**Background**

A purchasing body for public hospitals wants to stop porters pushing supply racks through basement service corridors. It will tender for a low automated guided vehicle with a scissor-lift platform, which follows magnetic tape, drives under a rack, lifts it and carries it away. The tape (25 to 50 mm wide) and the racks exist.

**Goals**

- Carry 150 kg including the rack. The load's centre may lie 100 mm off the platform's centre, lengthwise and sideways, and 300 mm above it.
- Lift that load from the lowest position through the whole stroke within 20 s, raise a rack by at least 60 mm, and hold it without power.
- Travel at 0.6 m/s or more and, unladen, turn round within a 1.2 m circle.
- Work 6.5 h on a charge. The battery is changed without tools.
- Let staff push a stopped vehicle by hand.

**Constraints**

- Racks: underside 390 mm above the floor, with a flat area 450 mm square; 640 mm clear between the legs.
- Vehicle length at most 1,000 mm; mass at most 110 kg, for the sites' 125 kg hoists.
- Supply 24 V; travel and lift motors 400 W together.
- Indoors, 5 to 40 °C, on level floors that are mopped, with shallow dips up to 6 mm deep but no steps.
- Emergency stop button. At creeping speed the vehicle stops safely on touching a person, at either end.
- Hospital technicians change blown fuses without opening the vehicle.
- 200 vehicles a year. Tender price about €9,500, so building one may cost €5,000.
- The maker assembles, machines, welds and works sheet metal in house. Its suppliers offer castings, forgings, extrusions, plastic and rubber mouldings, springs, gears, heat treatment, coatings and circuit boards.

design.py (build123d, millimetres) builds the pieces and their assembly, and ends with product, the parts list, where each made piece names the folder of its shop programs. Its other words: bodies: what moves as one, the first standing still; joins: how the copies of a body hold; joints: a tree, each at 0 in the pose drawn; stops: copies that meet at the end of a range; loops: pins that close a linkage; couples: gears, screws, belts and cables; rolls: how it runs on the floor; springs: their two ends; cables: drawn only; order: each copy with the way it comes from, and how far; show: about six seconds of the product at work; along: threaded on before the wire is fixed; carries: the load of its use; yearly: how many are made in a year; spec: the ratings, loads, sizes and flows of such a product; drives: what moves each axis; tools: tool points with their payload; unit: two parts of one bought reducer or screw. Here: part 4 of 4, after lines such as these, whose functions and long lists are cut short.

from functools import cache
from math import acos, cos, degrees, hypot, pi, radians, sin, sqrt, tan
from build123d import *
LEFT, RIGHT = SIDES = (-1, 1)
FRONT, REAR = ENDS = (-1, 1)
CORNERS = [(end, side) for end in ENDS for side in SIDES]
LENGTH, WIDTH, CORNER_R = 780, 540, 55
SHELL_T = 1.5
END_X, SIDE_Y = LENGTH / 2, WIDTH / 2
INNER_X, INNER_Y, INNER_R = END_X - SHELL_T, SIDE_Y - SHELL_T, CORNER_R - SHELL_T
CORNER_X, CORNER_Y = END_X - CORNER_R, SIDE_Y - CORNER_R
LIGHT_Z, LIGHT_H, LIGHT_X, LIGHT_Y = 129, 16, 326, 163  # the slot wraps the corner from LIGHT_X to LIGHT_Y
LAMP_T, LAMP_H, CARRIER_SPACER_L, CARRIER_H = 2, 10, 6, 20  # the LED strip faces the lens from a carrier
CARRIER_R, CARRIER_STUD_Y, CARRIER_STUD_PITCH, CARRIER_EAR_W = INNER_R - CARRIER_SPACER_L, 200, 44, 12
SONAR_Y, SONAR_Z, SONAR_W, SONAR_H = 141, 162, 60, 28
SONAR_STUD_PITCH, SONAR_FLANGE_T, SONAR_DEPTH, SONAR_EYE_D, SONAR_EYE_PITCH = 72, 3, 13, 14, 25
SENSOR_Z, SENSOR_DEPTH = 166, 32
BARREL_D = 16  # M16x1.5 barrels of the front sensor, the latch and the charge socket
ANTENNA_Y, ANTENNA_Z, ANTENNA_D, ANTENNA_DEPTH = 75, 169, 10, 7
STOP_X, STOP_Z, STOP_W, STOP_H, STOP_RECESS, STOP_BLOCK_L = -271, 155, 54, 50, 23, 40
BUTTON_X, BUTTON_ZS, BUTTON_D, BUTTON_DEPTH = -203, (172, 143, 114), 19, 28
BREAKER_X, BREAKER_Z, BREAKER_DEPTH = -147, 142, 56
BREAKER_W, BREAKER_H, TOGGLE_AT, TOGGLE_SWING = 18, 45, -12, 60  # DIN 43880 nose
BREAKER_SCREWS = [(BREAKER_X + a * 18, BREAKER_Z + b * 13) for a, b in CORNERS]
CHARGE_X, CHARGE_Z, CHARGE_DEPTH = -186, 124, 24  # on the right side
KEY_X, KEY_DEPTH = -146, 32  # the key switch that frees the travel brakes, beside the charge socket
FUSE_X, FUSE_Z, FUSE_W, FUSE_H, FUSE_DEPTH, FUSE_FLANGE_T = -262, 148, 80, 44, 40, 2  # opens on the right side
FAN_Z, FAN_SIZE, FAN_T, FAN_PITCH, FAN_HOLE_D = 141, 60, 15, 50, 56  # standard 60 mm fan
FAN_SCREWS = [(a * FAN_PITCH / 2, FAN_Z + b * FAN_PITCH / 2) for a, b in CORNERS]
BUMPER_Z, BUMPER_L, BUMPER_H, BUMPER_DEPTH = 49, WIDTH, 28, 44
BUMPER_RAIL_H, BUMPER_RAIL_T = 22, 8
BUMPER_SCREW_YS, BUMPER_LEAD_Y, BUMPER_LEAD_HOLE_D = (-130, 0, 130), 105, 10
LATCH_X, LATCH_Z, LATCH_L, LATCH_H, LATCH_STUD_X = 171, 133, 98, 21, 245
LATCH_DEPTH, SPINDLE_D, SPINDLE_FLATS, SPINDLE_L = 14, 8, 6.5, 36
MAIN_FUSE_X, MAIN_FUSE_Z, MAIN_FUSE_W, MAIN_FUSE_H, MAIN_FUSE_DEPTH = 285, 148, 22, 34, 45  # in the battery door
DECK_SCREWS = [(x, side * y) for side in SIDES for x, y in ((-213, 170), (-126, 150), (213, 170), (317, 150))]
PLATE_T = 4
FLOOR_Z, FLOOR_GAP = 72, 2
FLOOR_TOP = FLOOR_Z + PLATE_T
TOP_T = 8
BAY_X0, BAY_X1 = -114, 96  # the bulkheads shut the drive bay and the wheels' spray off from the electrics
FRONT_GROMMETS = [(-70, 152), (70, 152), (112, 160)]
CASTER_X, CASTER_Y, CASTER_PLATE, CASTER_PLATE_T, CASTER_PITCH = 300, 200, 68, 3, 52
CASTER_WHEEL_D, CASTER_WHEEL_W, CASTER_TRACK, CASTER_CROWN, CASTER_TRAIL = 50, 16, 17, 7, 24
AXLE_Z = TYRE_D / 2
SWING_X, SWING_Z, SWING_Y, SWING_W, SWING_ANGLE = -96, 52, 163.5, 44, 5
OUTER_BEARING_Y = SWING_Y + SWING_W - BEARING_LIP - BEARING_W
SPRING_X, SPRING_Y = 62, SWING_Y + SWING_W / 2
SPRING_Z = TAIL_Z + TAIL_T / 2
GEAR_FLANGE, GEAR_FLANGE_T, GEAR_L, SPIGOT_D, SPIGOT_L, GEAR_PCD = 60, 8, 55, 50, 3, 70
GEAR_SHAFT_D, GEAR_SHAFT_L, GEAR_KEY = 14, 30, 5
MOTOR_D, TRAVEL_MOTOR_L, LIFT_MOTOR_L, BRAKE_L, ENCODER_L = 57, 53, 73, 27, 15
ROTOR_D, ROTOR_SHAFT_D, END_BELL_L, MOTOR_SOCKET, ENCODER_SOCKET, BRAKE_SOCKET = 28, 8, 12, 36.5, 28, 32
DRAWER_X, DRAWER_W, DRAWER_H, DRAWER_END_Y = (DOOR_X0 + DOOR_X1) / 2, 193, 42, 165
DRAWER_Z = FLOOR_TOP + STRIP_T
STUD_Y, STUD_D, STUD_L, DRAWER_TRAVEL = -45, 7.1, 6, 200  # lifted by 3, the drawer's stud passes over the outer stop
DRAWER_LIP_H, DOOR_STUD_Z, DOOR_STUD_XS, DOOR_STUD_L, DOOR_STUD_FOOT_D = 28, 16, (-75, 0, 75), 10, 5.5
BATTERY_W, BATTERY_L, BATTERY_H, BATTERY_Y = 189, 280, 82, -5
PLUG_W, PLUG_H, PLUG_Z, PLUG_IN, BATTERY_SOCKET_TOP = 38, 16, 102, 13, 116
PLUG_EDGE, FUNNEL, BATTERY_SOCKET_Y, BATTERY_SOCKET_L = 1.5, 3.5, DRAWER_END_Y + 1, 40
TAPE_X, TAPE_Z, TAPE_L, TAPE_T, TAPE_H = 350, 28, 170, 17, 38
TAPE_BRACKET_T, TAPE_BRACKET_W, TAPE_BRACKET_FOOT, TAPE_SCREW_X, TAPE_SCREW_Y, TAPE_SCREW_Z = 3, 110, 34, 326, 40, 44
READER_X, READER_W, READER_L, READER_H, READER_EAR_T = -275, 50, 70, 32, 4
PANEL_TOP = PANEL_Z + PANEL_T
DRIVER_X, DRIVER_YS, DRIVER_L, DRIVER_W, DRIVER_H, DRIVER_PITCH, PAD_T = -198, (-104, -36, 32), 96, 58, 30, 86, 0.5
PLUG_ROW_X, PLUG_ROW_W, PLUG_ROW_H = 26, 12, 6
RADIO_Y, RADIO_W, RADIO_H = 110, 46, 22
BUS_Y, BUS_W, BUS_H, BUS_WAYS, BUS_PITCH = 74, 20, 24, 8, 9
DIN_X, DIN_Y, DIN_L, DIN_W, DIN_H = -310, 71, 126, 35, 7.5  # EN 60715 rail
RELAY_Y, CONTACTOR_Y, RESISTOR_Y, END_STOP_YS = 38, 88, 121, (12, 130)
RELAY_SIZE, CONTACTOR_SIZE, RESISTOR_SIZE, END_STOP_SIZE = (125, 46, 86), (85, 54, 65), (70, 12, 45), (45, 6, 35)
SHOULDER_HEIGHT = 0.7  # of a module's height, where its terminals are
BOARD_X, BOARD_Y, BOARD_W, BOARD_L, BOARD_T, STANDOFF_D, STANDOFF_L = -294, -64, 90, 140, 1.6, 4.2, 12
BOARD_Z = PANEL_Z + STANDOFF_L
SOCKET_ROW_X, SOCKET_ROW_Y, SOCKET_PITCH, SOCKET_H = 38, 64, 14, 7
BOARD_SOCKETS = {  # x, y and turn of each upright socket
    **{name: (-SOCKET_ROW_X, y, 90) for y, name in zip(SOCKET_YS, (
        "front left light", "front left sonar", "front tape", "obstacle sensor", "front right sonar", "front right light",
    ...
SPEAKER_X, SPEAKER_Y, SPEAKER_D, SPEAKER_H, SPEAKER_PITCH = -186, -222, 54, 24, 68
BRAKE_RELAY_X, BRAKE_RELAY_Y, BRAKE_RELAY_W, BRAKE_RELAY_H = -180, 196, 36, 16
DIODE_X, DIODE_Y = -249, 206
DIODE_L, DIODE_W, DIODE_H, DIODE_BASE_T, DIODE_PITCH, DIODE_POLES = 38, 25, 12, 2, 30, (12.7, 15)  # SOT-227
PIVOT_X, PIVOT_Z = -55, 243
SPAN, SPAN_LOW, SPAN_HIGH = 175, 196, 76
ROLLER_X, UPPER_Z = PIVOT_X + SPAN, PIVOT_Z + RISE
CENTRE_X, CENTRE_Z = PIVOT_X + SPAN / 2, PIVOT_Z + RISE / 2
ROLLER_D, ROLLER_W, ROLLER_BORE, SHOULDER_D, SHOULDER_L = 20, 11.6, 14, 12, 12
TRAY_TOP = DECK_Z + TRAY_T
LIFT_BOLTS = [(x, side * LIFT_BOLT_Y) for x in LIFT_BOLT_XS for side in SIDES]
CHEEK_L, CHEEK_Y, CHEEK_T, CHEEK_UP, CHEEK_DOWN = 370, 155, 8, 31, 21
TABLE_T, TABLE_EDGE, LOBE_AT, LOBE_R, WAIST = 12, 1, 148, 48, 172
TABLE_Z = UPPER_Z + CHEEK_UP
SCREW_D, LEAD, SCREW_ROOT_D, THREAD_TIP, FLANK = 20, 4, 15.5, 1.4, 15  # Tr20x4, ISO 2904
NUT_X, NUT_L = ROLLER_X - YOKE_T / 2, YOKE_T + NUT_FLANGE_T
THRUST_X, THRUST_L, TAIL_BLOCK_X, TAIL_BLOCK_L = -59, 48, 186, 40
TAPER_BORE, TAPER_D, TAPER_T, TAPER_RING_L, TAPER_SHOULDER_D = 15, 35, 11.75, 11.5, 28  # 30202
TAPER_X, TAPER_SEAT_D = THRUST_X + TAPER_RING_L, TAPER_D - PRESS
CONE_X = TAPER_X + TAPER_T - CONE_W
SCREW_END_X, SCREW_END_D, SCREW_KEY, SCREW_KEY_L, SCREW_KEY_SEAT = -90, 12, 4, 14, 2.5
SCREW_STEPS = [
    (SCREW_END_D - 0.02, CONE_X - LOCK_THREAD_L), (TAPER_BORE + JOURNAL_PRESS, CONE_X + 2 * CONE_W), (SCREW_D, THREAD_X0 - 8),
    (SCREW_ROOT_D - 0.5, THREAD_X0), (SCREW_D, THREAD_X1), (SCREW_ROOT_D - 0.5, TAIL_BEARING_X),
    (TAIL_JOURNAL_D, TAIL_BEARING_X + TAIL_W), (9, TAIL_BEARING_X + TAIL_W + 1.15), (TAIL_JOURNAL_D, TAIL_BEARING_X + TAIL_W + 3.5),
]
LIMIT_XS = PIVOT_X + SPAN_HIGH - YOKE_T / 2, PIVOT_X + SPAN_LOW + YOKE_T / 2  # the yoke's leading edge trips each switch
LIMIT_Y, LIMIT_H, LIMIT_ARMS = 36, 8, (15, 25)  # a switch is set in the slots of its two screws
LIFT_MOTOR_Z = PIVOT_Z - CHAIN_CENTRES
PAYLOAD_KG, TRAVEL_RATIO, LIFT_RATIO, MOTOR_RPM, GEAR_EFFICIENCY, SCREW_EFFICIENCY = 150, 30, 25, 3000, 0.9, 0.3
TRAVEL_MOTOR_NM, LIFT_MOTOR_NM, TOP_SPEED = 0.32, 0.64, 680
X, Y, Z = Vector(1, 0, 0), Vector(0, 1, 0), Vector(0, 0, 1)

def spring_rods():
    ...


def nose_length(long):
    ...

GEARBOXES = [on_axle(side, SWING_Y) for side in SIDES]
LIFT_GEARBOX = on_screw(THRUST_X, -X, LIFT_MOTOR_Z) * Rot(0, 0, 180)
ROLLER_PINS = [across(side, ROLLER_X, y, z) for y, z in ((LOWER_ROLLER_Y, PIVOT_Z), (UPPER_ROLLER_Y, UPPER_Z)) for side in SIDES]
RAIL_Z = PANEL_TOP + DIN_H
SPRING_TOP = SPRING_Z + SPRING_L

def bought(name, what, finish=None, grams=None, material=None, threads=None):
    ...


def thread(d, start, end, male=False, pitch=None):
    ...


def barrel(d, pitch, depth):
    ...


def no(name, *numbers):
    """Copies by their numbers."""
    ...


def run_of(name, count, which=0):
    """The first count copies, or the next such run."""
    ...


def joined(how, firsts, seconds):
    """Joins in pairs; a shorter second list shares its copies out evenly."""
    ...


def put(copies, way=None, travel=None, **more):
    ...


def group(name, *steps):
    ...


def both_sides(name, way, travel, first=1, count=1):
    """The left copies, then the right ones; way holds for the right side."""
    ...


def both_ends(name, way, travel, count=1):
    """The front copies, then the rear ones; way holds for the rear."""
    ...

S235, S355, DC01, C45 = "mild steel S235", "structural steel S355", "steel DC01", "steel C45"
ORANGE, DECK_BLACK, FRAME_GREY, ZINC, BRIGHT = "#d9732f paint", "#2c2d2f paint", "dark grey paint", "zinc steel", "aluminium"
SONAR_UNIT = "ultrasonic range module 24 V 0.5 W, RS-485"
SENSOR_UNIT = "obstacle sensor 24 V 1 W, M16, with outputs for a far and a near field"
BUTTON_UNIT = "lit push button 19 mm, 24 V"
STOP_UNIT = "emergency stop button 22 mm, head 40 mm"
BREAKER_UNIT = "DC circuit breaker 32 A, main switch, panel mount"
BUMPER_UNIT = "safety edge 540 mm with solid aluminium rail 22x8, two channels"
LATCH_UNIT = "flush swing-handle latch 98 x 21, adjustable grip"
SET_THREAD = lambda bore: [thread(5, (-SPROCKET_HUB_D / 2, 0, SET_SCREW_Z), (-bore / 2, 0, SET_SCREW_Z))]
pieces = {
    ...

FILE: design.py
    **bought("Screw sprocket", "sprocket 06B-1, 15 teeth, bore 12", "blackened steel", 140, threads=SET_THREAD(SCREW_END_D)),
    **bought("Motor sprocket", "sprocket 06B-1, 15 teeth, bore 14", "blackened steel", 135, threads=SET_THREAD(GEAR_SHAFT_D)),
    **bought("Chain", "roller chain 06B-1, 32 links", "steel", 125),
    **bought("Wheel key", "parallel key DIN 6885 A 6x6x18", "steel", 5), **bought("Screw key", "parallel key DIN 6885 A 4x4x14", "steel", 2),
    **bought("Buffer", "rubber buffer 12x15, stud M5", "black rubber", 5, "rubber", barrel(5, 0.8, 8)),
    **bought("Shank seal", "lip seal 20x28x4, NBR", "black rubber", 2, "rubber"),
    **bought("End seal", "lip seal 12x22x5, NBR", "black rubber", 2, "rubber"),
    **bought("Grease nipple", "grease nipple DIN 71412 A M6", ZINC, 3, threads=barrel(6, 1, 5.5)),
    **bought("Bump sleeve", "rubber hollow spring 18x8x66", "black rubber", 16, "rubber"),
    **bought("Droop buffer", "rubber washer 22x8x6", "black rubber", 2, "rubber"),
    **bought("Latch housing", LATCH_UNIT, "chrome", 45, threads=[*barrel(BARREL_D, 1.5, LATCH_DEPTH),
             thread(4, (LATCH_STUD_X - LATCH_X, 0, 0), (LATCH_STUD_X - LATCH_X, 0, -9), True)]),
    **bought("Latch handle", LATCH_UNIT, "chrome", 36, threads=[thread(SPINDLE_D, (0, 0, -LATCH_DEPTH), (0, 0, -SPINDLE_L), True)]),
    **bought("Latch cam", "flat ramped cam 54 mm for the latch", ZINC, 27),
    **bought("Door stud", "weld stud ISO 13918 PT M4x10", "steel", 1, S235, [thread(4, (0, 0, 1), (0, 0, DOOR_STUD_L), True)]),
    **bought("Door nut", "nylon-insert nut M4 with captive washer 14", ZINC, 2, threads=[thread(4, (0, 0, 0), (0, 0, 6))]),
    # Electrics
    **bought("Battery", "LiFePO4 battery 24 V 30 Ah with BMS protection, thermistor, touch-proof socket for the fuse's leads, and drawer plug", "#2b4f8f plastic", 7000),
    **bought("Strap pad", "EPDM foam tape 25x3, self-adhesive", "black rubber", 3, "rubber EPDM"),
    **bought("Strap screw", "wing screw M4x6 with nylon patch", ZINC, 3, threads=barrel(4, 0.7, 6)),
    **bought("Main fuse holder", "sealed panel-mount holder with cap, for a MAXI blade fuse, with a 35 A fuse", "black plastic", 50),
    **bought("Battery socket", "blind-mate battery connector 50 A, funnelled, contacts floating by 1.5", "grey plastic", 70),
    **bought("Servo driver", "brushless servo driver 24 V 15 A, 30 A peak, CAN, two-channel STO, brake output with a supply of its own", "black paint", 220),
    **bought("Thermal pad", "thermal pad 0.5 mm", "grey plastic", 6),
    **bought("Radio module", "Wi-Fi serial radio module 24 V 2 W", "grey paint", 90),
    **bought("Mounting rail", "DIN rail 35x7.5", ZINC, 40),
    **bought("Safety relay", "configurable safety relay 24 V 4 W, ten inputs, two pairs of contacts, manual reset", "yellow plastic", 400),
    **bought("Contactor", "DC contactor 40 A with mirror contact, coil 24 V 3 W with suppressor", "light grey plastic", 400),
    **bought("Precharge resistor", "resistor 47 ohm 15 W in a rail housing", "grey plastic", 40),
    **bought("Rail end stop", "snap-on end stop for DIN rail", "grey plastic", 6),
    **bought("Terminal block", "covered bus bar 100 A, eight ways", "grey plastic", 70),
    **bought("Fuse box", "sealed panel-mount box for blade fuses, 8 ways on three buses, with lid", "black plastic", 150),
    **bought("Brake release switch", "key switch 19 mm, 24 V 2 A, 1 NO and 1 NC", "stainless steel", 30, threads=barrel(BUTTON_D, 1, KEY_DEPTH - 8)),
    **bought("Brake relay", "relay module, coil 24 V 1 W, four changeover contacts 2 A, with suppressors", "black plastic", 60),
    **bought("Charge diode", "Schottky diode module 100 V 40 A, SOT-227 with insulated base", "black plastic", 30),
    **bought("Diode pad", "thermal pad 0.5 mm for SOT-227", "grey plastic", 1),
    **bought("Tag reader", "RFID tag reader 24 V 1.5 W, RS-485, for mounting on metal", "black plastic", 150),
    **bought("Speaker", "warning speaker 24 V 3 W", "black plastic", 80),
    **bought("Tape sensor", "magnetic tape sensor, 16 points, 24 V 1.5 W, RS-485", "black paint", 220,
             threads=[thread(4, (0, s * TAPE_SCREW_Y / 2, TAPE_SCREW_Z - TAPE_Z), (9, s * TAPE_SCREW_Y / 2, TAPE_SCREW_Z - TAPE_Z)) for s in SIDES]),
    **bought("Limit switch", "flat inductive proximity switch 24 V, 4 mm range, M8 plug", "black plastic", 15),
    **bought("Sonar module", SONAR_UNIT, "#4f8a3c plastic", 25), **bought("Sonar transducer", SONAR_UNIT, BRIGHT, 3),
    **bought("Front sensor", SENSOR_UNIT, "dark grey plastic", 45, threads=barrel(BARREL_D, 1.5, SENSOR_DEPTH)),
    **bought("Front sensor window", SENSOR_UNIT, "#a9adb1 plastic", 8),
    **bought("Antenna", "Wi-Fi stub antenna, panel mount M10", "nickel", 10, threads=barrel(ANTENNA_D, 0.75, ANTENNA_DEPTH)),
    **bought("Charge socket", "charge socket 10 A, two poles and a pilot loop, with cap, M16", "black plastic", 25, threads=barrel(BARREL_D, 1.5, CHARGE_DEPTH)),
    **bought("Stop button", STOP_UNIT, "black plastic", 20, threads=barrel(22, 1.5, 16)),
    **bought("Stop button head", STOP_UNIT, "#d0142c plastic", 15),
    **bought("Stop contact block", "contact block 2 NC 24 V for the emergency stop button", "black plastic", 35,
             threads=[thread(22, (0, 0, 0), (0, 0, -16), pitch=1.5)]),
    **bought("Push button", BUTTON_UNIT, "stainless steel", 18, threads=barrel(BUTTON_D, 1, BUTTON_DEPTH - 8)),
    **bought("Start button cap", BUTTON_UNIT, "#b5d6a5 plastic", 1), **bought("Halt button cap", BUTTON_UNIT, "#ecc0c4 plastic", 1),
    **bought("Reset button cap", BUTTON_UNIT, "#f2d492 plastic", 1),
    **bought("Button nut", "panel nut M19x1", "nickel", 3, threads=[thread(BUTTON_D, (0, 0, 0), (0, 0, 3), pitch=1)]),
    **bought("Breaker", BREAKER_UNIT, "white plastic", 115, threads=[
        thread(3, (x - BREAKER_X, z - BREAKER_Z, -SHELL_T), (x - BREAKER_X, z - BREAKER_Z, -SHELL_T - 6)) for x, z in BREAKER_SCREWS]),
    **bought("Breaker toggle", BREAKER_UNIT, "#2f4f9a plastic", 2),
    **bought("Light strip", "LED strip 24 V 1.5 W, self-adhesive", "white plastic", 5),
    **bought("Fan", "fan 60x60x15, 24 V 2 W", "black plastic", 40),
    **bought("Fan grille", "louvred fan filter 76x76", "#6b7583 plastic", 40,
             threads=[thread(4, (y, z - FAN_Z, 0), (y, z - FAN_Z, 10)) for y, z in FAN_SCREWS]),
    **bought("Bumper edge", BUMPER_UNIT, "black rubber", 380, "rubber EPDM"),
    **bought("Bumper rail", BUMPER_UNIT, BRIGHT, 240, threads=[thread(5, (y, 0, 0), (y, 0, BUMPER_RAIL_T)) for y in BUMPER_SCREW_YS]),
    **bought("Grommet", "rubber grommet, hole 32, bore 26", "black rubber", 3, "rubber"),
    **bought("Duct bush", "ribbed rubber cable bush for tube 40x20", "black rubber", 3, "rubber"),
    **bought("Bumper lead bush", "cable bush, hole 10, rubber", "black rubber", 1, "rubber"),
    **bought("Lift lead bush", "cable bush, hole 16, rubber", "black rubber", 1, "rubber"),
    # Fasteners. The screws that turn with the wheels, sprockets and latch go in with thread lock too.
    **bought("Spring washer", "extra large washer ISO 7094 M8", ZINC, 13), **bought("Droop washer", "large washer ISO 7093 M8", ZINC, 6),
    **bought("Sonar stud", "STUD M3x10", ORANGE), **bought("Carrier stud", "STUD M3x15", ORANGE),
    **bought("Carrier spacer", "spacer 7x3.2x6", BRIGHT, 0.5),
    **bought("Wheel screw", "ISO10642 M8x25", "blackened steel"), **bought("Rim screw", "ISO10642 M4x10", "blackened steel"),
    **bought("Dowel", "ISO2338 5x24"),
    **{name: {"bought": size, "finish": ZINC} for size, names in {
        "ISO4762 M3x8": ["Board screw"],
        "ISO4762 M4x6": ["Rail screw"],
        "ISO4762 M4x8": ["Speaker screw", "Driver screw", "Radio screw", "Terminal screw", "Relay screw", "Diode screw"],
        "ISO4762 M4x10": ["Panel screw", "Tape sensor screw", "Socket screw", "Guard screw, thread lock", "Strip screw, thread lock"],
        "ISO4762 M4x25": ["Fan screw"],
        "ISO4762 M5x14": ["Bumper screw"],
        "ISO4762 M5x16": ["Lift gearbox screw"],
        "ISO4762 M5x20": ["Gearbox screw", "Wall screw", "Nut screw"],
        "ISO4017 M6x20": ["Hanger screw"],
        "ISO4017 M8x40": ["Stop screw"],
        "ISO4762 M8x20": ["Block screw, thread lock"],
        "ISO7380 M3x8": ["Breaker screw"],
        "ISO7380 M4x6": ["Pan screw, thread lock"],
        "ISO7380 M4x8": ["Bracket screw, thread lock", "Reader screw, thread lock"],
        "ISO7380 M4x10": ["Fuse box screw", "Main fuse screw"],
        "ISO7380 M4x12": ["Switch screw"],
        "ISO7380 M6x12": ["Caster screw, thread lock"],
        "ISO7380 M8x20": ["Tie screw"],
        "ISO10642 M6x12": ["Deck screw"],
        "ISO10642 M8x20": ["Plate screw"],
        "ISO10642 M8x30": ["Lift bolt"],
        "ISO4026 M5x8": ["Set screw"],
        "ROD M8x160": ["Spring rod"],
        "ISO4032 M4": ["Latch nut"],
        "ISO4032 M8": ["Rod nut", "Stop nut"],
        "ISO4035 M8": ["Cam nut"],
        "ISO4035 M10x0.75": ["Antenna nut"],
        "ISO4035 M16x1.5": ["Barrel nut"],
        "ISO10511 M3": ["Sonar nut", "Carrier nut"],
        "ISO10511 M4": ["Fuse box nut", "Main fuse nut"],
        "ISO7040 M8": ["Preload nut", "Droop nut"],
        "CLINCH M4": ["Clinch nut"],
        "CLINCH M6": ["Caster nut"],
        "STANDOFF M3x12": ["Board standoff"],
        "STANDOFF M5x6": ["Drawer stud"],
        "DIN6799 9": ["Tail clip"],
        "DIN6799 12": ["Swing clip", "Pin clip", "Centre clip", "Pivot clip"],
    }.items() for name in names},
}
pieces["Top frame"]["threads"] = [thread(size, (x, y, TOP_T), (x, y, 0)) for size, points in ((6, DECK_SCREWS), (8, LIFT_BOLTS + spring_rods()))
                                  for x, y in points]
pieces["Lift screw"]["threads"] = [thread(TAPER_BORE, (0, 0, SCREW_STEPS[0][1]), (0, 0, CONE_X + 1), True, 1)]

SIDE_NAMES = ("left", "right")
CASTER_NAMES = ("front left", "front right", "rear left", "rear right")
CASTER_WHEEL_NAMES = [f"{name} caster {twin} wheel" for name in CASTER_NAMES for twin in SIDE_NAMES]
ROLLER_NAMES = ("lower left roller", "lower right roller", "upper left roller", "upper right roller")
SWING_ARMS = ["Left swing arm-1", "Right swing arm-1"]
RAIL_PARTS = ["Rail end stop-1", "Safety relay-1", "Contactor-1", "Precharge resistor-1", "Rail end stop-2"]
TRAVEL_PARTS = ("Travel gearbox", "Travel motor", "Travel brake", "Travel encoder")

bodies = {"frame": ["Front floor-1"]}
for k, name in enumerate(SIDE_NAMES):
    bodies[f"{name} swing arm"] = [
        SWING_ARMS[k], *[f"{piece}-{k + 1}" for piece in ("Bearing ring", *TRAVEL_PARTS)],
        *run_of("Swing bush", 2, k), *run_of("Wheel bearing outer ring", 2, k), *run_of("Gearbox screw", 4, k)]
    bodies[f"{name} wheel"] = [
        *[f"{piece}-{k + 1}" for piece in ("Wheel shaft", "Wheel", "Tyre", "Wheel key", "Wheel cap", "Wheel screw",
                                           "Bearing spacer", "Travel output shaft")],
        *run_of("Wheel bearing inner ring", 2, k)]
    bodies[f"{name} rotor"] = no("Travel rotor", k + 1)
for k, name in enumerate(CASTER_NAMES):
    bodies[f"{name} caster"] = no("Caster fork", k + 1)
for k, name in enumerate(CASTER_WHEEL_NAMES):
    bodies[name] = no("Caster wheel", k + 1)
for k, name in enumerate(ROLLER_NAMES):
    bodies[name] = no("Roller", k + 1) + no("Roller bush", k + 1)
bodies |= {
    "lift rotor": ["Lift rotor-1"],
    "lift output": ["Lift output shaft-1", "Motor sprocket-1", "Set screw-2"],
    "lift screw": ["Lift screw-1", *run_of("Thrust bearing cone", 2), "Lock nut-1", "Tail bearing inner ring-1", "Tail clip-1",
                   "Screw key-1", "Screw sprocket-1", "Set screw-1"],
    "yoke": ["Yoke-1", "Lift nut-1", "Safety nut-1", "Grease nipple-1", *run_of("Nut screw", 4), *run_of("Trunnion", 2),
             *no("Roller pin", 1, 2)],
    "inner arms": [*no("Scissor arm", 1, 2), "Centre shaft-1", *run_of("Arm bush", 4), *run_of("Centre clip", 2)],
    "outer arms": [*no("Scissor arm", 3, 4), "Roller shaft-1", *run_of("Arm bush", 4, 1), *no("Roller pin", 3, 4)],
    "platform": ["Load plate-1", *run_of("Side plate", 2), *run_of("Cross bar", 3), "Tie rod-1", *run_of("Tie screw", 2),
                 *run_of("Plate screw", 3), "Pivot shaft-1", *run_of("Arm spacer", 2), *run_of("Pivot clip", 2)],
    "battery drawer": ["Battery tray-1", "Battery door-1", "Battery-1", *run_of("Battery strap", 2), *run_of("Strap pad", 2),
                       *run_of("Strap screw", 4), *run_of("Clinch nut", 4), "Drawer stud-1", "Latch housing-1",
                       "Main fuse holder-1", *run_of("Main fuse screw", 2), *run_of("Main fuse nut", 2),
                       "Barrel nut-3", "Latch nut-1", *run_of("Door stud", 3), *run_of("Door nut", 3)],
    "latch": ["Latch handle-1", "Latch cam-1", *run_of("Cam nut", 2)],
    "main switch": ["Breaker toggle-1"],
}

joins = [
    # MIG stitch welds on the frame, the shell and the upper frame; no beads are drawn
    *[[wall, other, "weld"] for wall in run_of("Frame wall", 2)
      for other in ("Front floor-1", "Rear floor-1", "Front bulkhead-1", "Rear bulkhead-1", "Top frame-1")],
    ["Front floor-1", "Front bulkhead-1", "weld"], ["Rear floor-1", "Rear bulkhead-1", "weld"],
    *joined("weld", [*run_of("Pivot lug", 2), "Top frame-1"], ["Front bulkhead-1"]),
    *joined("weld", run_of("Drawer stop", 3), ["Rear floor-1"]),
    *joined("weld", ["Front bulkhead-1", "Rear bulkhead-1"], ["Cable duct-1"]),
    ["Front shell-1", "Rear shell-1", "weld"], ["Stop cup-1", "Front shell-1", "weld"],
    *[[rim, half, "weld"] for rim in run_of("Rim", 2) for half in ("Front shell-1", "Rear shell-1")],
    *[[bar, plate, "weld"] for bar in run_of("Cross bar", 3) for plate in run_of("Side plate", 2)],
    # Capacitor-discharge stud welds, which leave no mark outside
    *joined("weld", run_of("Door stud", 3), ["Battery door-1"]),
    # Elastic adhesive tape, drawn without thickness
    *joined("glue", run_of("Corner lens", 4), ["Front shell-1", "Rear shell-1"]),
    *joined("glue", run_of("Light strip", 4), run_of("Light carrier", 4)),
    *joined("glue", run_of("Strap pad", 2), run_of("Battery strap", 2)),
    *joined("overmould", run_of("Tyre", 2), run_of("Wheel", 2)),
    # Studs, standoffs, clinch nuts, dowels and lead bushes are drawn at the size of their holes, without knurl or oversize
    *joined("press", run_of("Sonar stud", 8), ["Front shell-1", "Rear shell-1"]),
    *joined("press", run_of("Carrier stud", 8), ["Front shell-1", "Rear shell-1"]),
    *joined("press", run_of("Board standoff", 6), ["Electrical panel-1"]),
    *joined("press", [*run_of("Clinch nut", 4), "Drawer stud-1"], ["Battery tray-1"]),
    *joined("press", run_of("Swing bush", 4), SWING_ARMS),
    *joined("press", run_of("Wheel bearing outer ring", 4), SWING_ARMS),
    *joined("press", run_of("Wheel bearing inner ring", 4), run_of("Wheel shaft", 2)),
    *joined("press", run_of("Bump sleeve", 2), run_of("Spring rod", 2)),
    *joined("press", run_of("Droop buffer", 2), run_of("Spring rod", 2)),
    *joined("press", run_of("Caster nut", 16), ["Front floor-1", "Rear floor-1"]),
    *joined("press", run_of("Duct bush", 2), ["Cable duct-1"]),
    *joined("press", run_of("Bumper lead bush", 2), ["Front floor-1", "Rear floor-1"]),
    *joined("press", [*run_of("Dowel", 8), "Lift lead bush-1"], ["Lift base-1"]),
    *joined("press", run_of("Arm bush", 8), run_of("Scissor arm", 4)),
    *joined("press", no("Scissor arm", 1, 2), ["Centre shaft-1"]),
    *joined("press", no("Scissor arm", 3, 4), ["Roller shaft-1"]),
    *joined("press", run_of("Trunnion", 2), ["Yoke-1"]),
    *joined("press", run_of("Roller bush", 4), run_of("Roller", 4)),
    *joined("press", run_of("Thrust bearing cup", 2), ["Thrust block-1"]),
    *joined("press", run_of("Thrust bearing cone", 2), ["Lift screw-1"]),
    ["Shank seal-1", "Thrust block-1", "press"], ["End seal-1", "Thrust ring-1", "press"],
    ["Tail bearing outer ring-1", "Tail block-1", "press"], ["Tail bearing inner ring-1", "Lift screw-1", "press"],
    *joined("snap", run_of("Swing clip", 2), run_of("Swing pin", 2)),
    *joined("snap", run_of("Pin clip", 2), run_of("Pivot pin", 2)),
    *joined("snap", run_of("Centre clip", 2), ["Centre shaft-1"]),
    *joined("snap", run_of("Pivot clip", 2), ["Pivot shaft-1"]),
    ["Tail clip-1", "Lift screw-1", "snap"],
    *joined("snap", RAIL_PARTS, ["Mounting rail-1"]),
]


def joint(name, kind, on, point, axis, **more):
    return {"name": name, "type": kind, "on": on, "moves": more.pop("moves", name), "at": list(point), "axis": list(axis), **more}


# A swing arm moves only where the floor is uneven: its wheel follows a dip or a hump of 8 mm, as at the ends of a 5% ramp.
joints = []
for side, name in zip(SIDES, SIDE_NAMES):
    joints += [
        joint(f"{name} swing arm", "hinge", "frame", (SWING_X, side * SPRING_Y, SWING_Z), -Y, range=[-SWING_ANGLE, SWING_ANGLE]),
        joint(f"{name} wheel", "hinge", f"{name} swing arm", (0, side * OUTER_BEARING_Y, AXLE_Z), -Y),
        joint(f"{name} rotor", "hinge", f"{name} swing arm", (0, side * (SWING_Y - GEAR_L), AXLE_Z), -Y)]
for k, ((end, side), name) in enumerate(zip(CORNERS, CASTER_NAMES)):
    x, y = end * CASTER_X, side * CASTER_Y
    joints += [
        joint(f"{name} caster", "hinge", "frame", (x, y, FLOOR_Z - 6), Z),
        *[joint(wheel, "hinge", f"{name} caster", (x + CASTER_TRAIL, y + twin * CASTER_TRACK / 2, CASTER_WHEEL_D / 2), -Y)
          for twin, wheel in zip(SIDES, CASTER_WHEEL_NAMES[2 * k:])]]
joints += [
    joint("lift", "slide", "frame", (ROLLER_X, 0, PIVOT_Z), -X, moves="yoke", range=[SPAN - SPAN_LOW, SPAN - SPAN_HIGH]),
    joint("lift screw", "hinge", "frame", (TAPER_X + TAPER_T, 0, PIVOT_Z), X),
    joint("lift output", "hinge", "frame", (THRUST_X, 0, LIFT_MOTOR_Z), X),
    joint("lift rotor", "hinge", "frame", (THRUST_X + GEAR_L, 0, LIFT_MOTOR_Z), X),
    joint("inner arms", "hinge", "yoke", (ROLLER_X, 0, PIVOT_Z), Y),
    joint("outer arms", "hinge", "frame", (PIVOT_X, 0, PIVOT_Z), -Y),
    joint("platform", "hinge", "inner arms", (PIVOT_X, 0, UPPER_Z), Y),
    *[joint(name, "hinge", "yoke" if k < 2 else "outer arms", (place * Pos(0, 0, SHOULDER_L / 2)).position, Y)
      for k, (name, place) in enumerate(zip(ROLLER_NAMES, ROLLER_PINS))],
    # The drawer rests between its guides; at the outer stop it is lifted and taken out
    joint("battery drawer", "slide", "frame", (DRAWER_X, 0, DRAWER_Z), -Y, range=[0, DRAWER_TRAVEL], lifts_off=True, after={"latch": 90}),
    # The latch and the breaker hold by their own catches, which aren't drawn; the buttons, the key and the fan have no joints
    joint("latch", "hinge", "battery drawer", (LATCH_X, -SIDE_Y, LATCH_Z), -Y, range=[0, 90], holds_by=["Latch handle-1", "Latch housing-1"]),
    joint("main switch", "hinge", "frame", (BREAKER_X, -SIDE_Y, BREAKER_Z + TOGGLE_AT), X, range=[0, TOGGLE_SWING],
          holds_by=["Breaker toggle-1", "Breaker-1"]),
]


def drive_unit(k):
    """A swing arm with its bearings, shaft and gearmotor, built on the bench."""
    n, out = k + 1, Y * SIDES[k]
    inner, outer = 2 * k + 1, 2 * k + 2
    bearing = lambda m: no("Wheel bearing outer ring", m) + no("Wheel bearing inner ring", m)
    return [
        group(f"spindle {n}", put(f"Wheel shaft-{n}"), put(bearing(inner), out, 70), put(f"Bearing spacer-{n}", out, 60),
              put(bearing(outer), out, 50)),
        group(f"drive unit {n}", put(SWING_ARMS[k]), put(f"Swing bush-{inner}", -out, 15), put(f"Swing bush-{outer}", out, 15),
              put(f"@spindle {n}", -out, 80), put(f"Bearing ring-{n}", -out, 15),
              put([f"{piece}-{n}" for piece in (*TRAVEL_PARTS, "Travel rotor", "Travel output shaft")], -out, 40),
              put(run_of("Gearbox screw", 4, k), -out, 25), put(f"Wheel key-{n}", X, 10)),
        put(f"@drive unit {n}", -Z, 140), put(f"Swing pin-{n}", -out, 70), put(f"Swing clip-{n}", -Z, 30),
        group(f"wheel {n}", put(f"Wheel-{n}"), put(f"Tyre-{n}", out, 50)),
        put(f"@wheel {n}", out, 70), put(f"Wheel cap-{n}", out, 50), put(f"Wheel screw-{n}", out, 60)]


def bushed_arm(n):
    side, inner = SIDES[(n - 1) % 2], n <= 2
    return group(f"arm {n}", put(f"Scissor arm-{n}"), put(run_of("Arm bush", 2, n - 1), Y * (side if inner else -side), 15))


def roller(n):
    out = Y * SIDES[(n - 1) % 2]
    return [group(f"roller {n}", put(f"Roller-{n}"), put(f"Roller bush-{n}", out, 15)),
            put(f"@roller {n}", out, 30), put(f"Roller pin-{n}", out, 40)]


# lift the vehicle.
# The harness is laid and plugged in before the deck goes on; the order has no step for it
order = [
    # Frame weldment
    put("Front floor-1"), put(run_of("Caster nut", 8), Z, 10), put("Front bulkhead-1", X, 50), put(run_of("Pivot lug", 2), X, 20),
    group("rear frame", put("Rear floor-1"), put(run_of("Caster nut", 8, 1), Z, 10), put(run_of("Drawer stop", 3), Z, 15),
          put("Rear bulkhead-1", -X, 50)),
    put("Frame wall-1", Z, 160), put("Frame wall-2", Z, 160), put("@rear frame", -Z, 170),
    put("Cable duct-1", Z, 60), put("Top frame-1", Z, 20), *both_ends("Duct bush", X, 20),
    *both_sides("Grommet", Y, 15, count=5), put(no("Grommet", 11, 12, 13), X, 15), put(no("Grommet", 14, 15), Z, 15),
    # Running gear
    *[put(run_of(name, 2), -Z, 170) for name in ("Spring rod", "Rod nut", "Preload nut", "Spring washer", "Bump sleeve", "Suspension spring")],
    *drive_unit(0), *drive_unit(1),
    put(run_of("Droop buffer", 2), -Z, 40), put(run_of("Droop washer", 2), -Z, 40), put(run_of("Droop nut", 2), -Z, 40),
    *[put(no("Caster plate", k + 1) + no("Caster fork", k + 1) + run_of("Caster wheel", 2, k), -Z, 50) for k in range(4)],
    put(run_of("Caster screw, thread lock", 16), -Z, 15),
    # Electrics
    put(run_of("Slide strip", 2), path=[[0, 0, 1], [0, -440, 0]]), put(run_of("Strip screw, thread lock", 4), Z, 20),
    put("Battery socket-1", Y, 110), put(run_of("Socket screw", 2), Z, 20),
    put("Speaker-1", -Y, 110), put(run_of("Speaker screw", 2), Z, 20), put("Brake relay-1", Y, 110), put(run_of("Relay screw", 2), Z, 20),
    put("Diode pad-1", Z, 20), put("Charge diode-1", Z, 20), put(run_of("Diode screw", 2), Z, 20),
    group("panel", put("Electrical panel-1"), put(run_of("Board standoff", 6), -Z, 20), put("Controller board-1", Z, 20),
          put(run_of("Board screw", 6), Z, 15), put(run_of("Thermal pad", 3), Z, 10), put(run_of("Servo driver", 3), Z, 20),
          put(run_of("Driver screw", 6), Z, 15), put("Radio module-1", Z, 20), put(run_of("Radio screw", 2), Z, 15),
          put("Terminal block-1", Z, 20), put(run_of("Terminal screw", 2), Z, 15),
          put("Mounting rail-1", Z, 20), put(run_of("Rail screw", 2), Z, 15), *[put(part, Z, 20) for part in RAIL_PARTS]),
    put("@panel", Z, 120), put(run_of("Panel screw", 6), Z, 25),
    # Shell
    group("shell", put("Front shell-1"), put("Stop cup-1", Y, 30), put("Rear shell-1", X, 30), put(run_of("Rim", 2), Z, 20),
          *both_ends("Sonar stud", X, 15, 4), *both_ends("Carrier stud", X, 20, 4), *both_ends("Carrier spacer", -X, 15, 4),
          *[step for k, (end, side) in enumerate(CORNERS) for step in (
              put(f"Corner lens-{k + 1}", path=[[-14 * end, -14 * side, 0], [0, 0, -130]]),
              group(f"light {k + 1}", put(f"Light carrier-{k + 1}"), put(f"Light strip-{k + 1}", (end, side, 0), 10)),
              put(f"@light {k + 1}", X * -end, 15))],
          *both_ends("Carrier nut", -X, 15, 4),
          *[put(no("Sonar module", k + 1) + run_of("Sonar transducer", 2, k), X * -end, 20) for k, (end, _) in enumerate(CORNERS)],
          *both_ends("Sonar nut", -X, 15, 4),
          put(["Front sensor-1", "Front sensor window-1"], -X, 40), put("Barrel nut-2", X, 40),
          put("Antenna-1", -X, 20), put("Antenna nut-1", X, 20), put("Charge socket-1", Y, 30), put("Barrel nut-1", -Y, 30),
          put(["Stop button-1", "Stop button head-1"], -Y, 50), put("Stop contact block-1", Y, 25),
          *[put([f"Push button-{k + 1}", f"{name} button cap-1"], -Y, 35) for k, name in enumerate(("Start", "Halt", "Reset"))],
          put(run_of("Button nut", 3), Y, 35), put(["Breaker-1", "Breaker toggle-1"], Y, 20), put(run_of("Breaker screw", 4), -Y, 15),
          put("Brake release switch-1", Y, 40), put("Button nut-4", -Y, 40), put("Fuse box-1", Y, 50),
          put(run_of("Fuse box screw", 2), Y, 15), put(run_of("Fuse box nut", 2), -Y, 15),
          put("Fan grille-1", X, 20), put("Fan-1", -X, 20), put(run_of("Fan screw", 4), -X, 30)),
    put("@shell", Z, 180), put(run_of("Apron shim", 2), -Z, 45),
    *[put(no("Bumper edge", k + 1) + no("Bumper rail", k + 1), X * end, 20) for k, end in enumerate(ENDS)],
    *both_ends("Bumper screw", -X, 15, 3), *both_ends("Bumper lead bush", -X, 15),
    *[step for k, end in enumerate(ENDS) for step in (
        group(f"tape sensor {k + 1}", put(f"Tape bracket-{k + 1}"), put(f"Tape sensor-{k + 1}", X * end, 20),
              put(run_of("Tape sensor screw", 2, k), X * -end, 15)), put(f"@tape sensor {k + 1}", -Z, 60))],
    put(run_of("Bracket screw, thread lock", 4), -Z, 15), put("Tag reader-1", -Z, 60), put(run_of("Reader screw, thread lock", 2), -Z, 15),
    # Battery drawer and deck
    group("door", put("Battery door-1"), put(run_of("Door stud", 3), Y, 15), put("Main fuse holder-1", -Y, 60),
          put(run_of("Main fuse screw", 2), -Y, 15), put(run_of("Main fuse nut", 2), Y, 15)),
    group("drawer", put("Battery tray-1"), put(run_of("Clinch nut", 4), -Z, 10), put("Drawer stud-1", Z, 10),
          put("@door", -Y, 20), put(run_of("Door nut", 3), Y, 15), put(["Latch housing-1", "Latch handle-1"], -Y, 45),
          put(["Barrel nut-3", "Latch nut-1"], Y, 40), put("Cam nut-1", Y, 25), put("Battery-1", Z, 100),
          put(run_of("Strap pad", 2), Z, 10), put(run_of("Battery strap", 2), Z, 100), put(run_of("Strap screw", 4), Z, 15)),
    put("@drawer", path=[[0, 10 - DRAWER_TRAVEL, 0], [0, 0, 3], [0, -270, 0]]),
    put("Latch cam-1", path=[[0, 15, 0], [0, 0, 120]]), put("Cam nut-2", Y, 15),
    put("Deck-1", Z, 20), put(run_of("Deck screw", 8), Z, 20), put(run_of("Rim screw", 14), Z, 20),
    # Lift: the scissor and the spindle are pressed together on the bench, and the rest is built up on the base
    *[bushed_arm(n) for n in range(1, 5)],
    group("yoke", put("Yoke-1"), *both_sides("Trunnion", Y, 35)),
    group("scissor", put("Centre shaft-1"), put("@arm 1", -Y, 50), put("@yoke", Y, 30), put("@arm 2", Y, 50),
          put("@arm 3", -Y, 30), put("Roller shaft-1", Y, 30), put("@arm 4", Y, 30), put(run_of("Centre clip", 2), -Z, 30)),
    group("sealed ring", put("Thrust ring-1"), put("End seal-1", -X, 15)),
    group("lift spindle", put("Thrust block-1"), put(run_of("Buffer", 2), X, 15), put("Shank seal-1", X, 15), put("Lift screw-1", X, 120),
          put(["Thrust bearing cup-1", "Thrust bearing cone-1"], -X, 70), put(["Thrust bearing cup-2", "Thrust bearing cone-2"], -X, 60),
          put("Lock nut-1", -X, 50), put("@sealed ring", -X, 50), put("Motor hanger-1", -X, 40), put(run_of("Hanger screw", 4), -X, 25)),
    group("stop 1", put("Stop screw-1"), put("Stop nut-1", X, 30)), group("stop 2", put("Stop screw-2"), put("Stop nut-2", X, 30)),
    group("tail block", put("Tail block-1"), put("@stop 1", -X, 25), put("@stop 2", -X, 25)),
    group("upper frame", put("Side plate-1"), put(run_of("Cross bar", 3), Y, 20), put("Side plate-2", Y, 20),
          put("Tie rod-1", -X, 40), *both_sides("Tie screw", Y, 25)),
    group("lift", put("Lift base-1"), put(run_of("Limit switch", 2), Z, 15), put(run_of("Switch screw", 4), Z, 15), put("Lift lead bush-1", Z, 20),
          put(run_of("Lift wall", 2), Z, 20), put(run_of("Dowel", 4), -Z, 30), put(run_of("Wall screw", 12), -Z, 30),
          put("@lift spindle", Z, 120), put(no("Dowel", 5, 6), -Z, 30), put(run_of("Block screw, thread lock", 4), -Z, 30),
          put("@scissor", X, 320), *both_sides("Pivot pin", Y, 35), put(run_of("Pin clip", 2), -X, 30), *roller(1), *roller(2),
          put("Lift nut-1", X, 132, lead=LEAD, at=[NUT_X, 0, PIVOT_Z]), put("Safety nut-1", X, 92, lead=LEAD, at=[NUT_X, 0, PIVOT_Z]),
          put(run_of("Nut screw", 4), X, 45), put("Grease nipple-1", Z, 10),
          put("@tail block", X, 80), put(no("Dowel", 7, 8), -Z, 30), put(run_of("Block screw, thread lock", 4, 1), -Z, 30),
          put(["Tail bearing outer ring-1", "Tail bearing inner ring-1"], X, 20), put("Tail clip-1", Y, 20),
          put(["Lift gearbox-1", "Lift output shaft-1", "Lift motor-1", "Lift rotor-1", "Lift brake-1", "Lift encoder-1"], X, 40),
          put(run_of("Lift gearbox screw", 4), X, 20), put("Screw key-1", Y, 10),
          put("Screw sprocket-1", -X, 30), put("Motor sprocket-1", -X, 30), put("Set screw-1", -Y, 15), put("Set screw-2", Y, 15),
          put("Chain-1", in_place="opened"), put("Chain guard-1", Z, 100), put(run_of("Guard screw, thread lock", 2), Z, 15),
          put("@upper frame", Z, 60), put(run_of("Arm spacer", 2), -X, 40), put("Pivot shaft-1", -Y, 340),
          put(run_of("Pivot clip", 2), -Z, 30), *roller(3), *roller(4)),
    put("@lift", Z, 90), put(run_of("Lift bolt", 6), Z, 35), put("Load plate-1", Z, 20), put(run_of("Plate screw", 3), Z, 25),
    put("Belly pan-1", -Z, 20), put(run_of("Pan screw, thread lock", 6), -Z, 15),
]

TRAVEL_NM = TRAVEL_MOTOR_NM * TRAVEL_RATIO * GEAR_EFFICIENCY
LIFT_N = LIFT_MOTOR_NM * LIFT_RATIO * GEAR_EFFICIENCY * SCREW_EFFICIENCY * 2 * pi / LEAD * 1000
WHEELS = [[f"{name} wheel", f"Tyre-{k + 1}"] for k, name in enumerate(SIDE_NAMES)]
WHEELS += [[name, f"Caster wheel-{k + 1}"] for k, name in enumerate(CASTER_WHEEL_NAMES)]

# Supply rails
#   Battery, 24 V (21 to 29 V), 30 Ah: 35 A fuse in the drawer's face, drawer socket, breaker 32 A and contactor, and back from the 0 V
#     terminal block, all on 6 mm2. Ahead of the breaker the fuse box feeds the brake release switch (3 A) and takes the
#     charge current (10 A), so both work with the breaker off.
#   Charger, 8 A: from the socket through the charge diode, which keeps the pins dead and blocks a reversed charger. The
#     diode gives its 7 W to the steel floor, and warms by about 22 K.
#   Motor rail, 24 V, 21 A rated and 37 A for a second: from the contactor to the fuse box, and through a 15 A fuse each to the
#     three drivers, on 2.5 mm2. The resistor across the contactor charges the drivers' capacitors before it closes.
#   Logic rail, 24 V, 2.5 A: from the breaker through a 3 A fuse to the safety relay and a 2 A fuse to the controller board,
#     which makes 5 V (1 A) and 3.3 V (0.2 A); its self-resetting 5 A fuse only backs up the outer one. The rail stays on when the
#     contactor drops. No pole is wired to the frame.
# Loads
#   Travel motors (5.2 A, 10.4 A peak) and lift motor (10.4 A, 16 A peak): one servo driver each, 15 A and 30 A peak. The
#     lift's current limit falls with the encoder's height, so that it stalls at 1.25 times the rated load anywhere in the stroke.
#   Brakes, 0.3 A each: the lift's from its driver's brake output, the travel brakes from theirs through the brake relay's
#     resting contacts.
#   Encoders: each to its driver's encoder socket, 5 V. The drivers take CAN and their logic supply from the board's "drives",
#     and stop when its heartbeat fails.
#   Safety relay: its inputs are the stop button and both bumpers (two channels each), the charge socket's pilot loop and the
#     release switch's NC contact. One pair of its contacts holds the contactor's coil (0.13 A), whose mirror contact it reads
#     back before each reset; the other pair feeds the drivers' STO inputs and their brake supply (0.9 A), so the torque goes
#     and the brakes close even if the contactor welds.
#     The reset button restarts it through the board's "safety relay" socket, which also reads its state.
#   Brake release switch: its key holds the drives off and pulls in the brake relay, which takes both poles of both travel
#     brakes from their drivers to the battery, so a stopped vehicle can be pushed and nothing is fed backward.
#   Tape sensors, sonars and tag reader: 24 V and one RS-485 bus from the board. The radio has a bus of its own.
#   Obstacle sensor (far and near field), limit switches and buttons: 24 V inputs of the board. With anything in the near field
#     the controller stops the vehicle, waits, and drives on when it is clear; at a tagged station it mutes that field and
#     creeps. The vehicle also creeps with anything in the far field or before a sonar, and always in reverse. Creep is
#     100 mm/s: laden, it stops 14 mm after the bumper's first touch (6 to switch, 4 of delay, 4 to brake), of the 18 that it gives.
#   Corner lights, button lamps, fan and speaker: low-side outputs of the board, 0.13 A each at most.
# All nine leads to the rear pass the right tyre inside the duct, between its bushes.
# Each lead ends in a keyed plug or a terminal, and leads that run together are laced; plugs and ties aren't drawn

BEND = 3.5  # radius of a cable's bends, in diameters
RED, BLACK, GREY, YELLOW, POWER_ORANGE, GREEN = (f"{colour} plastic" for colour in ("red", "black", "grey", "yellow", "orange", "green"))


def cable(d, finish, start, way, end, free_to=None, body="frame"):
    """A cable laid in straight runs from start to end. Each word of way runs on to the coordinates that it names, or to
    the end's. free_to is a body and a socket on it, which the cable reaches in a slack curve. body is what carries the straight runs."""
    points = [Vector(start)]
    for word in way.split():
        moves = {move[0]: move[1:] for move in word.split(",")}
        points.append(Vector([float(moves[a] or last) if a in moves else now for a, now, last in zip("xyz", points[-1], end)]))
    runs = [(b - a).normalized() for a, b in zip(points, points[1:])]
    stations = [(points[0], runs[0])]
    for corner, before, after in zip(points[1:], runs, runs[1:]):
        tangent = BEND * d * tan(radians(before.get_angle(after)) / 2)
        if (corner - before * tangent - stations[-1][0]).length > 1:
            stations.append((corner - before * tangent, before))
        stations.append((corner + after * tangent, after))
    stations = [(p, run) for p, run in stations if (p - points[-1]).length > 1] + [(points[-1], runs[-1])]
    through = [[body, [round(v, 2) for v in p], [round(v, 3) for v in run]] for p, run in stations]
    return {"d": d, "finish": finish, "through": through + ([[free_to[0], list(free_to[1]), list(X)]] if free_to else [])}

def board(name, dy=0):
    x, y, _ = BOARD_SOCKETS[name]
    return BOARD_X + x, BOARD_Y + y + dy, BOARD_Z + BOARD_T + SOCKET_H


def terminal(y, size):
    """The terminals of a module on the rail, by their place from its middle."""
    return lambda dx, dy=0: (DIN_X + dx, y + dy, RAIL_Z + size[2] * (1 if abs(dx) < nose_length(size[0]) / 2 else SHOULDER_HEIGHT))


def driver(k, row, dy):
    """Drivers 0, 1 and 2 work the left wheel, the lift and the right wheel."""
    return DRIVER_X + row * PLUG_ROW_X, DRIVER_YS[k] + dy, PANEL_TOP + PAD_T + DRIVER_H + PLUG_ROW_H


def radio(dy):
    return DRIVER_X - PLUG_ROW_X, RADIO_Y + dy, PANEL_TOP + RADIO_H + PLUG_ROW_H


def minus(way):
    return DRIVER_X + (way - (BUS_WAYS + 1) / 2) * BUS_PITCH, BUS_Y, PANEL_TOP + BUS_H


def brake_relay(row, dy):
    return BRAKE_RELAY_X + row * PLUG_ROW_X, BRAKE_RELAY_Y + dy, FLOOR_TOP + BRAKE_RELAY_H + PLUG_ROW_H


def diode(pole):
    """The cathode is the front pole, the anode the rear one."""
    return DIODE_X + pole * DIODE_POLES[0] / 2, DIODE_Y - DIODE_POLES[1] / 2, FLOOR_TOP + PAD_T + DIODE_H


def fuse(dx, dz):
    return FUSE_X + dx, SIDE_Y - FUSE_DEPTH, FUSE_Z + dz


def battery(dx):
    return DRAWER_X + dx, BATTERY_SOCKET_Y + 30, BATTERY_SOCKET_TOP


def breaker(dz):
    return BREAKER_X, BREAKER_DEPTH - INNER_Y, BREAKER_Z + dz


def charger(dx, dz):
    return CHARGE_X + dx, SIDE_Y - CHARGE_DEPTH, CHARGE_Z + dz


def release(dx, dz):
    return KEY_X + dx, SIDE_Y - KEY_DEPTH, CHARGE_Z + dz


def button(k):
    return BUTTON_X, BUTTON_DEPTH - SIDE_Y, BUTTON_ZS[k]


def sonar(end, side):
    return end * (INNER_X - SONAR_DEPTH), side * (SONAR_Y - 11), SONAR_Z


def light(end, side):
    return end * (CORNER_X + CARRIER_R + LAMP_T / 2), side * LIGHT_Y, LIGHT_Z


def bumper(end):
    return end * (END_X + BUMPER_RAIL_T), end * BUMPER_LEAD_Y, BUMPER_Z


def tape(end):
    return end * (TAPE_X + 10), end * TAPE_L / 2, TAPE_Z + 16


def limit(k):
    return LIMIT_XS[k] + (6, -6)[k], LIMIT_Y, TRAY_TOP + LIMIT_H / 2


def sockets_of(gearbox, length):
    """The sockets of a motor, its encoder and its brake."""
    places = (MOTOR_SOCKET, 15), (ENCODER_SOCKET, -BRAKE_L - 7), (BRAKE_SOCKET, -BRAKE_L / 2)
    return [tuple((gearbox * Pos(-x, 0, z - GEAR_L - length)).position) for x, z in places]


def in_grommet(k, dy, dz):
    return BAY_X0 + PLATE_T, FRONT_GROMMETS[k][0] + dy, FRONT_GROMMETS[k][1] + dz


relay, contactor, resistor = terminal(RELAY_Y, RELAY_SIZE), terminal(CONTACTOR_Y, CONTACTOR_SIZE), terminal(RESISTOR_Y, RESISTOR_SIZE)
LEFT_SOCKETS, RIGHT_SOCKETS = (sockets_of(gearbox, TRAVEL_MOTOR_L) for gearbox in GEARBOXES)
LIFT_SOCKETS = sockets_of(LIFT_GEARBOX, LIFT_MOTOR_L)
STOP_CONTACTS = STOP_X, STOP_RECESS + STOP_BLOCK_L + 2 * SHELL_T - SIDE_Y, STOP_Z - 5
READER_LEAD, ANTENNA_LEAD = (READER_X - 15, -READER_L / 2, FLOOR_Z - READER_H / 2), (ANTENNA_DEPTH - END_X, ANTENNA_Y, ANTENNA_Z)
OBSTACLE_LEAD = SENSOR_DEPTH - END_X, 0, SENSOR_Z
FAN_LEAD, SPEAKER_LEAD = (INNER_X - FAN_T / 2, FAN_SIZE / 2, FAN_Z - 17), (SPEAKER_X, SPEAKER_Y, FLOOR_TOP + SPEAKER_H)

cables = [
    # Main fuse: double-insulated, from a touch-proof plug at the battery to the holder and back
    *[cable(6, RED, (DRAWER_X, BATTERY_Y - BATTERY_L / 2 - 14, DRAWER_Z + SHELL_T + 50 + dz), "y-192 x,z y",
            (MAIN_FUSE_X, MAIN_FUSE_DEPTH - SIDE_Y, MAIN_FUSE_Z + dz), body="battery drawer") for dz in (-5, 5)],
    # Battery, breaker and charge socket
    cable(5.5, RED, battery(-11.5), "z148 y246 x126 y207.5 x-152 z108 x-192 z x y", fuse(30, 10)),
    cable(5.5, BLACK, battery(12.5), "z155 y246 x126 y207.5 x y z", minus(8)),
    cable(5.5, RED, fuse(30, -10), "y170 z98 x-172 z152 y76 x-266 y-190 z106 x z y", breaker(24)),
    cable(5.5, RED, breaker(-22), "y-188 x-210 z160 y-148 z116 y z158 x z", contactor(32, -18)),
    cable(3, RED, charger(-4, 4), "y220 x y z", diode(REAR)),
    cable(3, RED, diode(FRONT), "z y176 x-278 y210 x y", fuse(18, -10)),
    cable(3, BLACK, charger(4, 4), "y194 z156 x-206 y126 x z118 y z", minus(7)),
    # Motor rail
    cable(5.5, RED, contactor(-32, 18), "z156 y146 x-266 y206 x-332 z116 x z y", fuse(-30, 10)),
    cable(2.5, RED, contactor(32, 18), "z146 y142 x-300 y x z", resistor(30, 1)),
    cable(2.5, RED, contactor(-32, 2), "z146 x-362 y x z", resistor(-30, 1)),
    cable(4, RED, fuse(-18, 10), "y208 z130 y172 z102 x-252 z148 y82 x z176 y z", driver(0, FRONT, -20)),
    cable(4, RED, fuse(-6, 10), "y200 z118 y170 z146 y72 x-234 y-28 x-262 y x z", driver(1, FRONT, -20)),
    cable(4, RED, fuse(6, 10), "y76 x-196 y x z", driver(2, FRONT, -20)),
    cable(4, BLACK, minus(3), "z134 x-180 y x z", driver(0, FRONT, -12)),
    cable(4, BLACK, minus(4), "z122 y x-252 z150 x z", driver(1, FRONT, -12)),
    cable(4, BLACK, minus(5), "z134 y x z", driver(2, FRONT, -12)),
    # Motors and encoders
    cable(6, POWER_ORANGE, driver(0, REAR, -16), "z y x", in_grommet(0, 0, -2), ("left swing arm", LEFT_SOCKETS[0])),
    cable(4, GREEN, driver(0, REAR, 4), "z150 x-132 z122 y z x", in_grommet(0, 8, 4), ("left swing arm", LEFT_SOCKETS[1])),
    cable(6, POWER_ORANGE, driver(2, REAR, -16), "z x-216 y-28 x-158 y x", in_grommet(1, 0, -2), ("right swing arm", RIGHT_SOCKETS[0])),
    cable(4, GREEN, driver(2, REAR, -4), "z142 y z114 x-130 z x", in_grommet(1, -8, 4), ("right swing arm", RIGHT_SOCKETS[1])),
    cable(7, POWER_ORANGE, driver(1, REAR, -16), "z y108 x-66 y58 x-16 y108 x y", LIFT_SOCKETS[0]),
    cable(4, GREEN, driver(1, REAR, 4), "z134 x-128 z168.5 y108 x-66 y58 x-16 y118 x10 x40,z x67 y49 x y", LIFT_SOCKETS[1]),
    # Brakes, a pair in each lead
    cable(3, POWER_ORANGE, driver(0, REAR, 12), "z144 x-194 z166 y154 z144 x-166 y z112 x z", brake_relay(FRONT, -10)),
    cable(3, POWER_ORANGE, driver(2, REAR, 8), "z136 x-150 y150 z178 x-172 z156 y z112 x z", brake_relay(FRONT, 0)),
    cable(3, POWER_ORANGE, brake_relay(REAR, -10), "z146 x-198 y44 z124 y x-124 z x", in_grommet(0, 8, -4), ("left swing arm", LEFT_SOCKETS[2])),
    cable(3, POWER_ORANGE, brake_relay(REAR, 0), "z x-132 y172 x-154 y66 z170 y40 z x-126 y x", in_grommet(1, -8, -4), ("right swing arm", RIGHT_SOCKETS[2])),
    cable(3, POWER_ORANGE, driver(1, REAR, 12), "z134 x-124 y108 z155 x-66 y58 x-16 y113 x10 x35,z x61 y43 x y", LIFT_SOCKETS[2]),
    # Logic rail and CAN
    cable(4, RED, contactor(32, -4), "z166 y124 x-316 y158 z y212 x y", fuse(-6, -10)),
    cable(2.5, RED, fuse(-18, -10), "y216 x-324 y168 z156 y150 x-350 y x z", board("supply", -2)),
    cable(2.5, BLACK, minus(1), "z126 y12 x y z", board("supply", 2)),
    cable(4, GREY, board("drives"), "z138 y-120 x y z", driver(0, FRONT, 12)),
    cable(4, GREY, driver(0, FRONT, 20), "z156 y z", driver(1, FRONT, 12)),
    cable(4, GREY, driver(1, FRONT, 20), "z140 x-196 y x z", driver(2, FRONT, 12)),
    # Stop circuit and brake release
    cable(2, RED, fuse(-30, -10), "y216 z152 x-260 y74 z166 y x z", relay(36, 18)),
    cable(2, BLACK, minus(2), "z126 x-242 y z158 x z", relay(52, 18)),
    cable(4, YELLOW, relay(-36, 18), "z166 y28 x-374 y x z", contactor(-32, -18)),
    cable(4, YELLOW, relay(52, -18), "z166 y62 x y z", driver(2, FRONT, 2)),
    cable(4, YELLOW, driver(2, REAR, 20), "z140 x-144 y x z", driver(1, FRONT, 2)),
    cable(4, YELLOW, driver(1, REAR, 20), "z162 x-214 y-44 z134 x-186 y x z", driver(0, FRONT, 2)),
    cable(4, YELLOW, STOP_CONTACTS, "y-174 x-306 y-8 x z178 y z", relay(36, -18)),
    cable(4, YELLOW, bumper(FRONT), "x z180 y z", relay(-52, -18)),
    cable(4, YELLOW, bumper(REAR), "x346 z134 y158 z162 y207.5 x-166 z112 y176 z140 y76 x z168 y z", relay(36, 8)),
    cable(2.5, YELLOW, charger(0, -4), "y202 z144 x-206 y z162 x z", relay(52, 8)),
    cable(3, YELLOW, relay(-36, -18), "z178 x-304 y x z", board("safety relay")),
    cable(2.5, RED, fuse(6, -10), "y220 z110 x z y", release(-4, 4)),
    cable(2.5, YELLOW, release(4, 4), "y212 z146 x-208 y70 z166 y x z", relay(52, -2)),
    cable(2.5, RED, release(0, -4), "y z92 x-128 z110 x z", brake_relay(REAR, 10)),
    cable(2.5, BLACK, brake_relay(FRONT, 10), "z140 y92 x z116 y z", minus(6)),
    # Sensors and radio
    cable(4, GREY, board("front tape"), "z112 x-360 z x-332 y-118 x y", tape(FRONT)),
    cable(4, GREY, board("rear tape"), "z140 x-230 y64 x-160 y168 z169 y207.5 x354 z128 y168 z156 y102 x326 z128 x z y", tape(REAR)),
    cable(4, GREY, board("tag reader"), "z112 y-98 x-344 z x y", READER_LEAD),
    cable(3.5, GREY, board("front left sonar"), "z134 y-76 z y x", sonar(FRONT, LEFT)),
    cable(3.5, GREY, board("front right sonar"), "z x-284 y x", sonar(FRONT, RIGHT)),
    cable(3.5, GREY, board("rear left sonar"), "z140 x-376 y150 x-210 y214.5 z166 x350 z140 y148 z166 y-104 z136 y z x", sonar(REAR, LEFT)),
    cable(3.5, GREY, board("rear right sonar"), "z128 x-202 y154 z158 y190 x-170 y214.5 x122 y240 z130 x340 z156 y z130 x314 z x", sonar(REAR, RIGHT)),
    cable(3.5, GREY, board("obstacle sensor"), "z112 x-304 y z x", OBSTACLE_LEAD),
    cable(3, GREY, board("high limit"), "z110 y0 x-124 y121 z158 x-90 x-70,y126 x-40 x-20,z172 x80 y z x", limit(0)),
    cable(3, GREY, board("low limit"), "z130 x-178 y121 z162 x-90 x-70,y130 x-40 x-20,z172 x84 y z y12 x136 y x", limit(1)),
    cable(3.5, GREY, board("radio"), "z172 y x z", radio(-10)),
    cable(3, BLACK, radio(10), "z x-260 y x", ANTENNA_LEAD),
    # Buttons, lights, fan and speaker
    cable(3, GREY, board("start"), "z146 y-166 z x y", button(0)),
    cable(3, GREY, board("halt"), "z120 x-232 z x-260 y-168 x y", button(1)),
    cable(3, GREY, board("reset"), "z116 x-286 z140 x-262 y-194 x z y", button(2)),
    cable(3, BLACK, board("front left light"), "z x y", light(FRONT, LEFT)),
    cable(3, BLACK, board("front right light"), "z154 x-358 y110 z x y", light(FRONT, RIGHT)),
    cable(3, BLACK, board("rear left light"), "z122 y-28 x-216 z144 y214.5 z173 x336 y168 z150 y-150 z x y", light(REAR, LEFT)),
    cable(3, BLACK, board("rear right light"), "z122 x-234 y154 z151 x-204 y214.5 x116 z x340 z150 y150 z x y", light(REAR, RIGHT)),
    cable(3, BLACK, board("fan"), "z144 y-60 x-156 y186 z176 y207.5 x330 y166 z146 x356 y44 x z y", FAN_LEAD),
    cable(3, BLACK, board("speaker"), "z110 x-234 z140 y-88 x-164 y x z", SPEAKER_LEAD),
]

product = {
    "name": "Lifting AGV with scissor platform",
    "yearly": 200,
    "pieces": pieces,
    "bodies": bodies,
    "joins": joins,
    "joints": joints,
    "loops": [
        {"between": ["inner arms", "outer arms"], "at": [CENTRE_X, 0, CENTRE_Z], "axis": [0, 1, 0]},
        *[{"between": ["platform", name], "type": "slot", "at": [ROLLER_X, side * (CHEEK_Y + CHEEK_T / 2), UPPER_Z],
           "axis": [0, 1, 0], "along": [1, 0, 0]} for side, name in zip(SIDES, ROLLER_NAMES[2:])],
    ],
    "couples": [
        {"follows": "lift screw", "drive": "lift", "ratio": 360 / LEAD, "between": ["Lift screw-1", "Lift nut-1"]},
        {"follows": "lift output", "drive": "lift screw", "between": ["Screw sprocket-1", "Motor sprocket-1"], "belt": "Chain-1"},
        {"follows": "lift rotor", "drive": "lift output", "ratio": LIFT_RATIO, "between": ["Lift rotor-1", "Lift output shaft-1"], "unit": True},
        *[{"follows": f"{name} rotor", "drive": f"{name} wheel", "ratio": TRAVEL_RATIO, "unit": True,
           "between": [f"Travel rotor-{k + 1}", f"Travel output shaft-{k + 1}"]} for k, name in enumerate(SIDE_NAMES)],
    ],
    "springs": [{"copy": f"Suspension spring-{k + 1}", "from": ["frame", [x, y, SPRING_TOP]],
                 "to": [f"{SIDE_NAMES[y > 0]} swing arm", [x, y, SPRING_Z]]} for k, (x, y) in enumerate(spring_rods())],
    "drives": [
        *[{"joint": f"{name} wheel", "by": [f"Travel motor-{k + 1}", f"Travel rotor-{k + 1}"], "rated": round(TRAVEL_NM, 1),
           "peak": round(2 * TRAVEL_NM), "speed": round(degrees(TOP_SPEED / AXLE_Z)), "brake": True} for k, name in enumerate(SIDE_NAMES)],
        {"joint": "lift", "by": ["Lift motor-1", "Lift rotor-1"], "rated": round(LIFT_N, -2), "peak": round(1.5 * LIFT_N, -2),
         "speed": MOTOR_RPM / LIFT_RATIO * LEAD / 60, "brake": True},
    ],
    "tools": [{"on": "Load plate-1", "at": [0, 0, TABLE_Z + TABLE_T], "payload_kg": PAYLOAD_KG}],
    "rolls": {"along": [-1, 0, 0], "wheels": WHEELS},
    "carries": [{"on": ["Load plate-1"], "newtons": round(PAYLOAD_KG * 9.81)}],
    "stops": [{"joint": "battery drawer", "at": travel, "between": ["Drawer stud-1", stop]}
              for travel, stop in zip((DRAWER_TRAVEL, 0), run_of("Drawer stop", 2))],
    "cables": cables,
    "order": order,
    "show": [
        {"move": {"lift": SPAN - SPAN_LOW}, "seconds": 0.8},
        {"move": {"roll": 500}, "seconds": 1.4},
        {"move": {"lift": SPAN - SPAN_HIGH}, "seconds": 1.6},
        {"move": {"roll": 0}, "seconds": 1.4},
        {"move": {"lift": 0}, "seconds": 1.2},
    ],
    "spec": {"size": [LENGTH + 2 * BUMPER_DEPTH, WIDTH, None], "grams": 90000, "volts": 24, "watts": 400, "run_hours": 6.5},
}
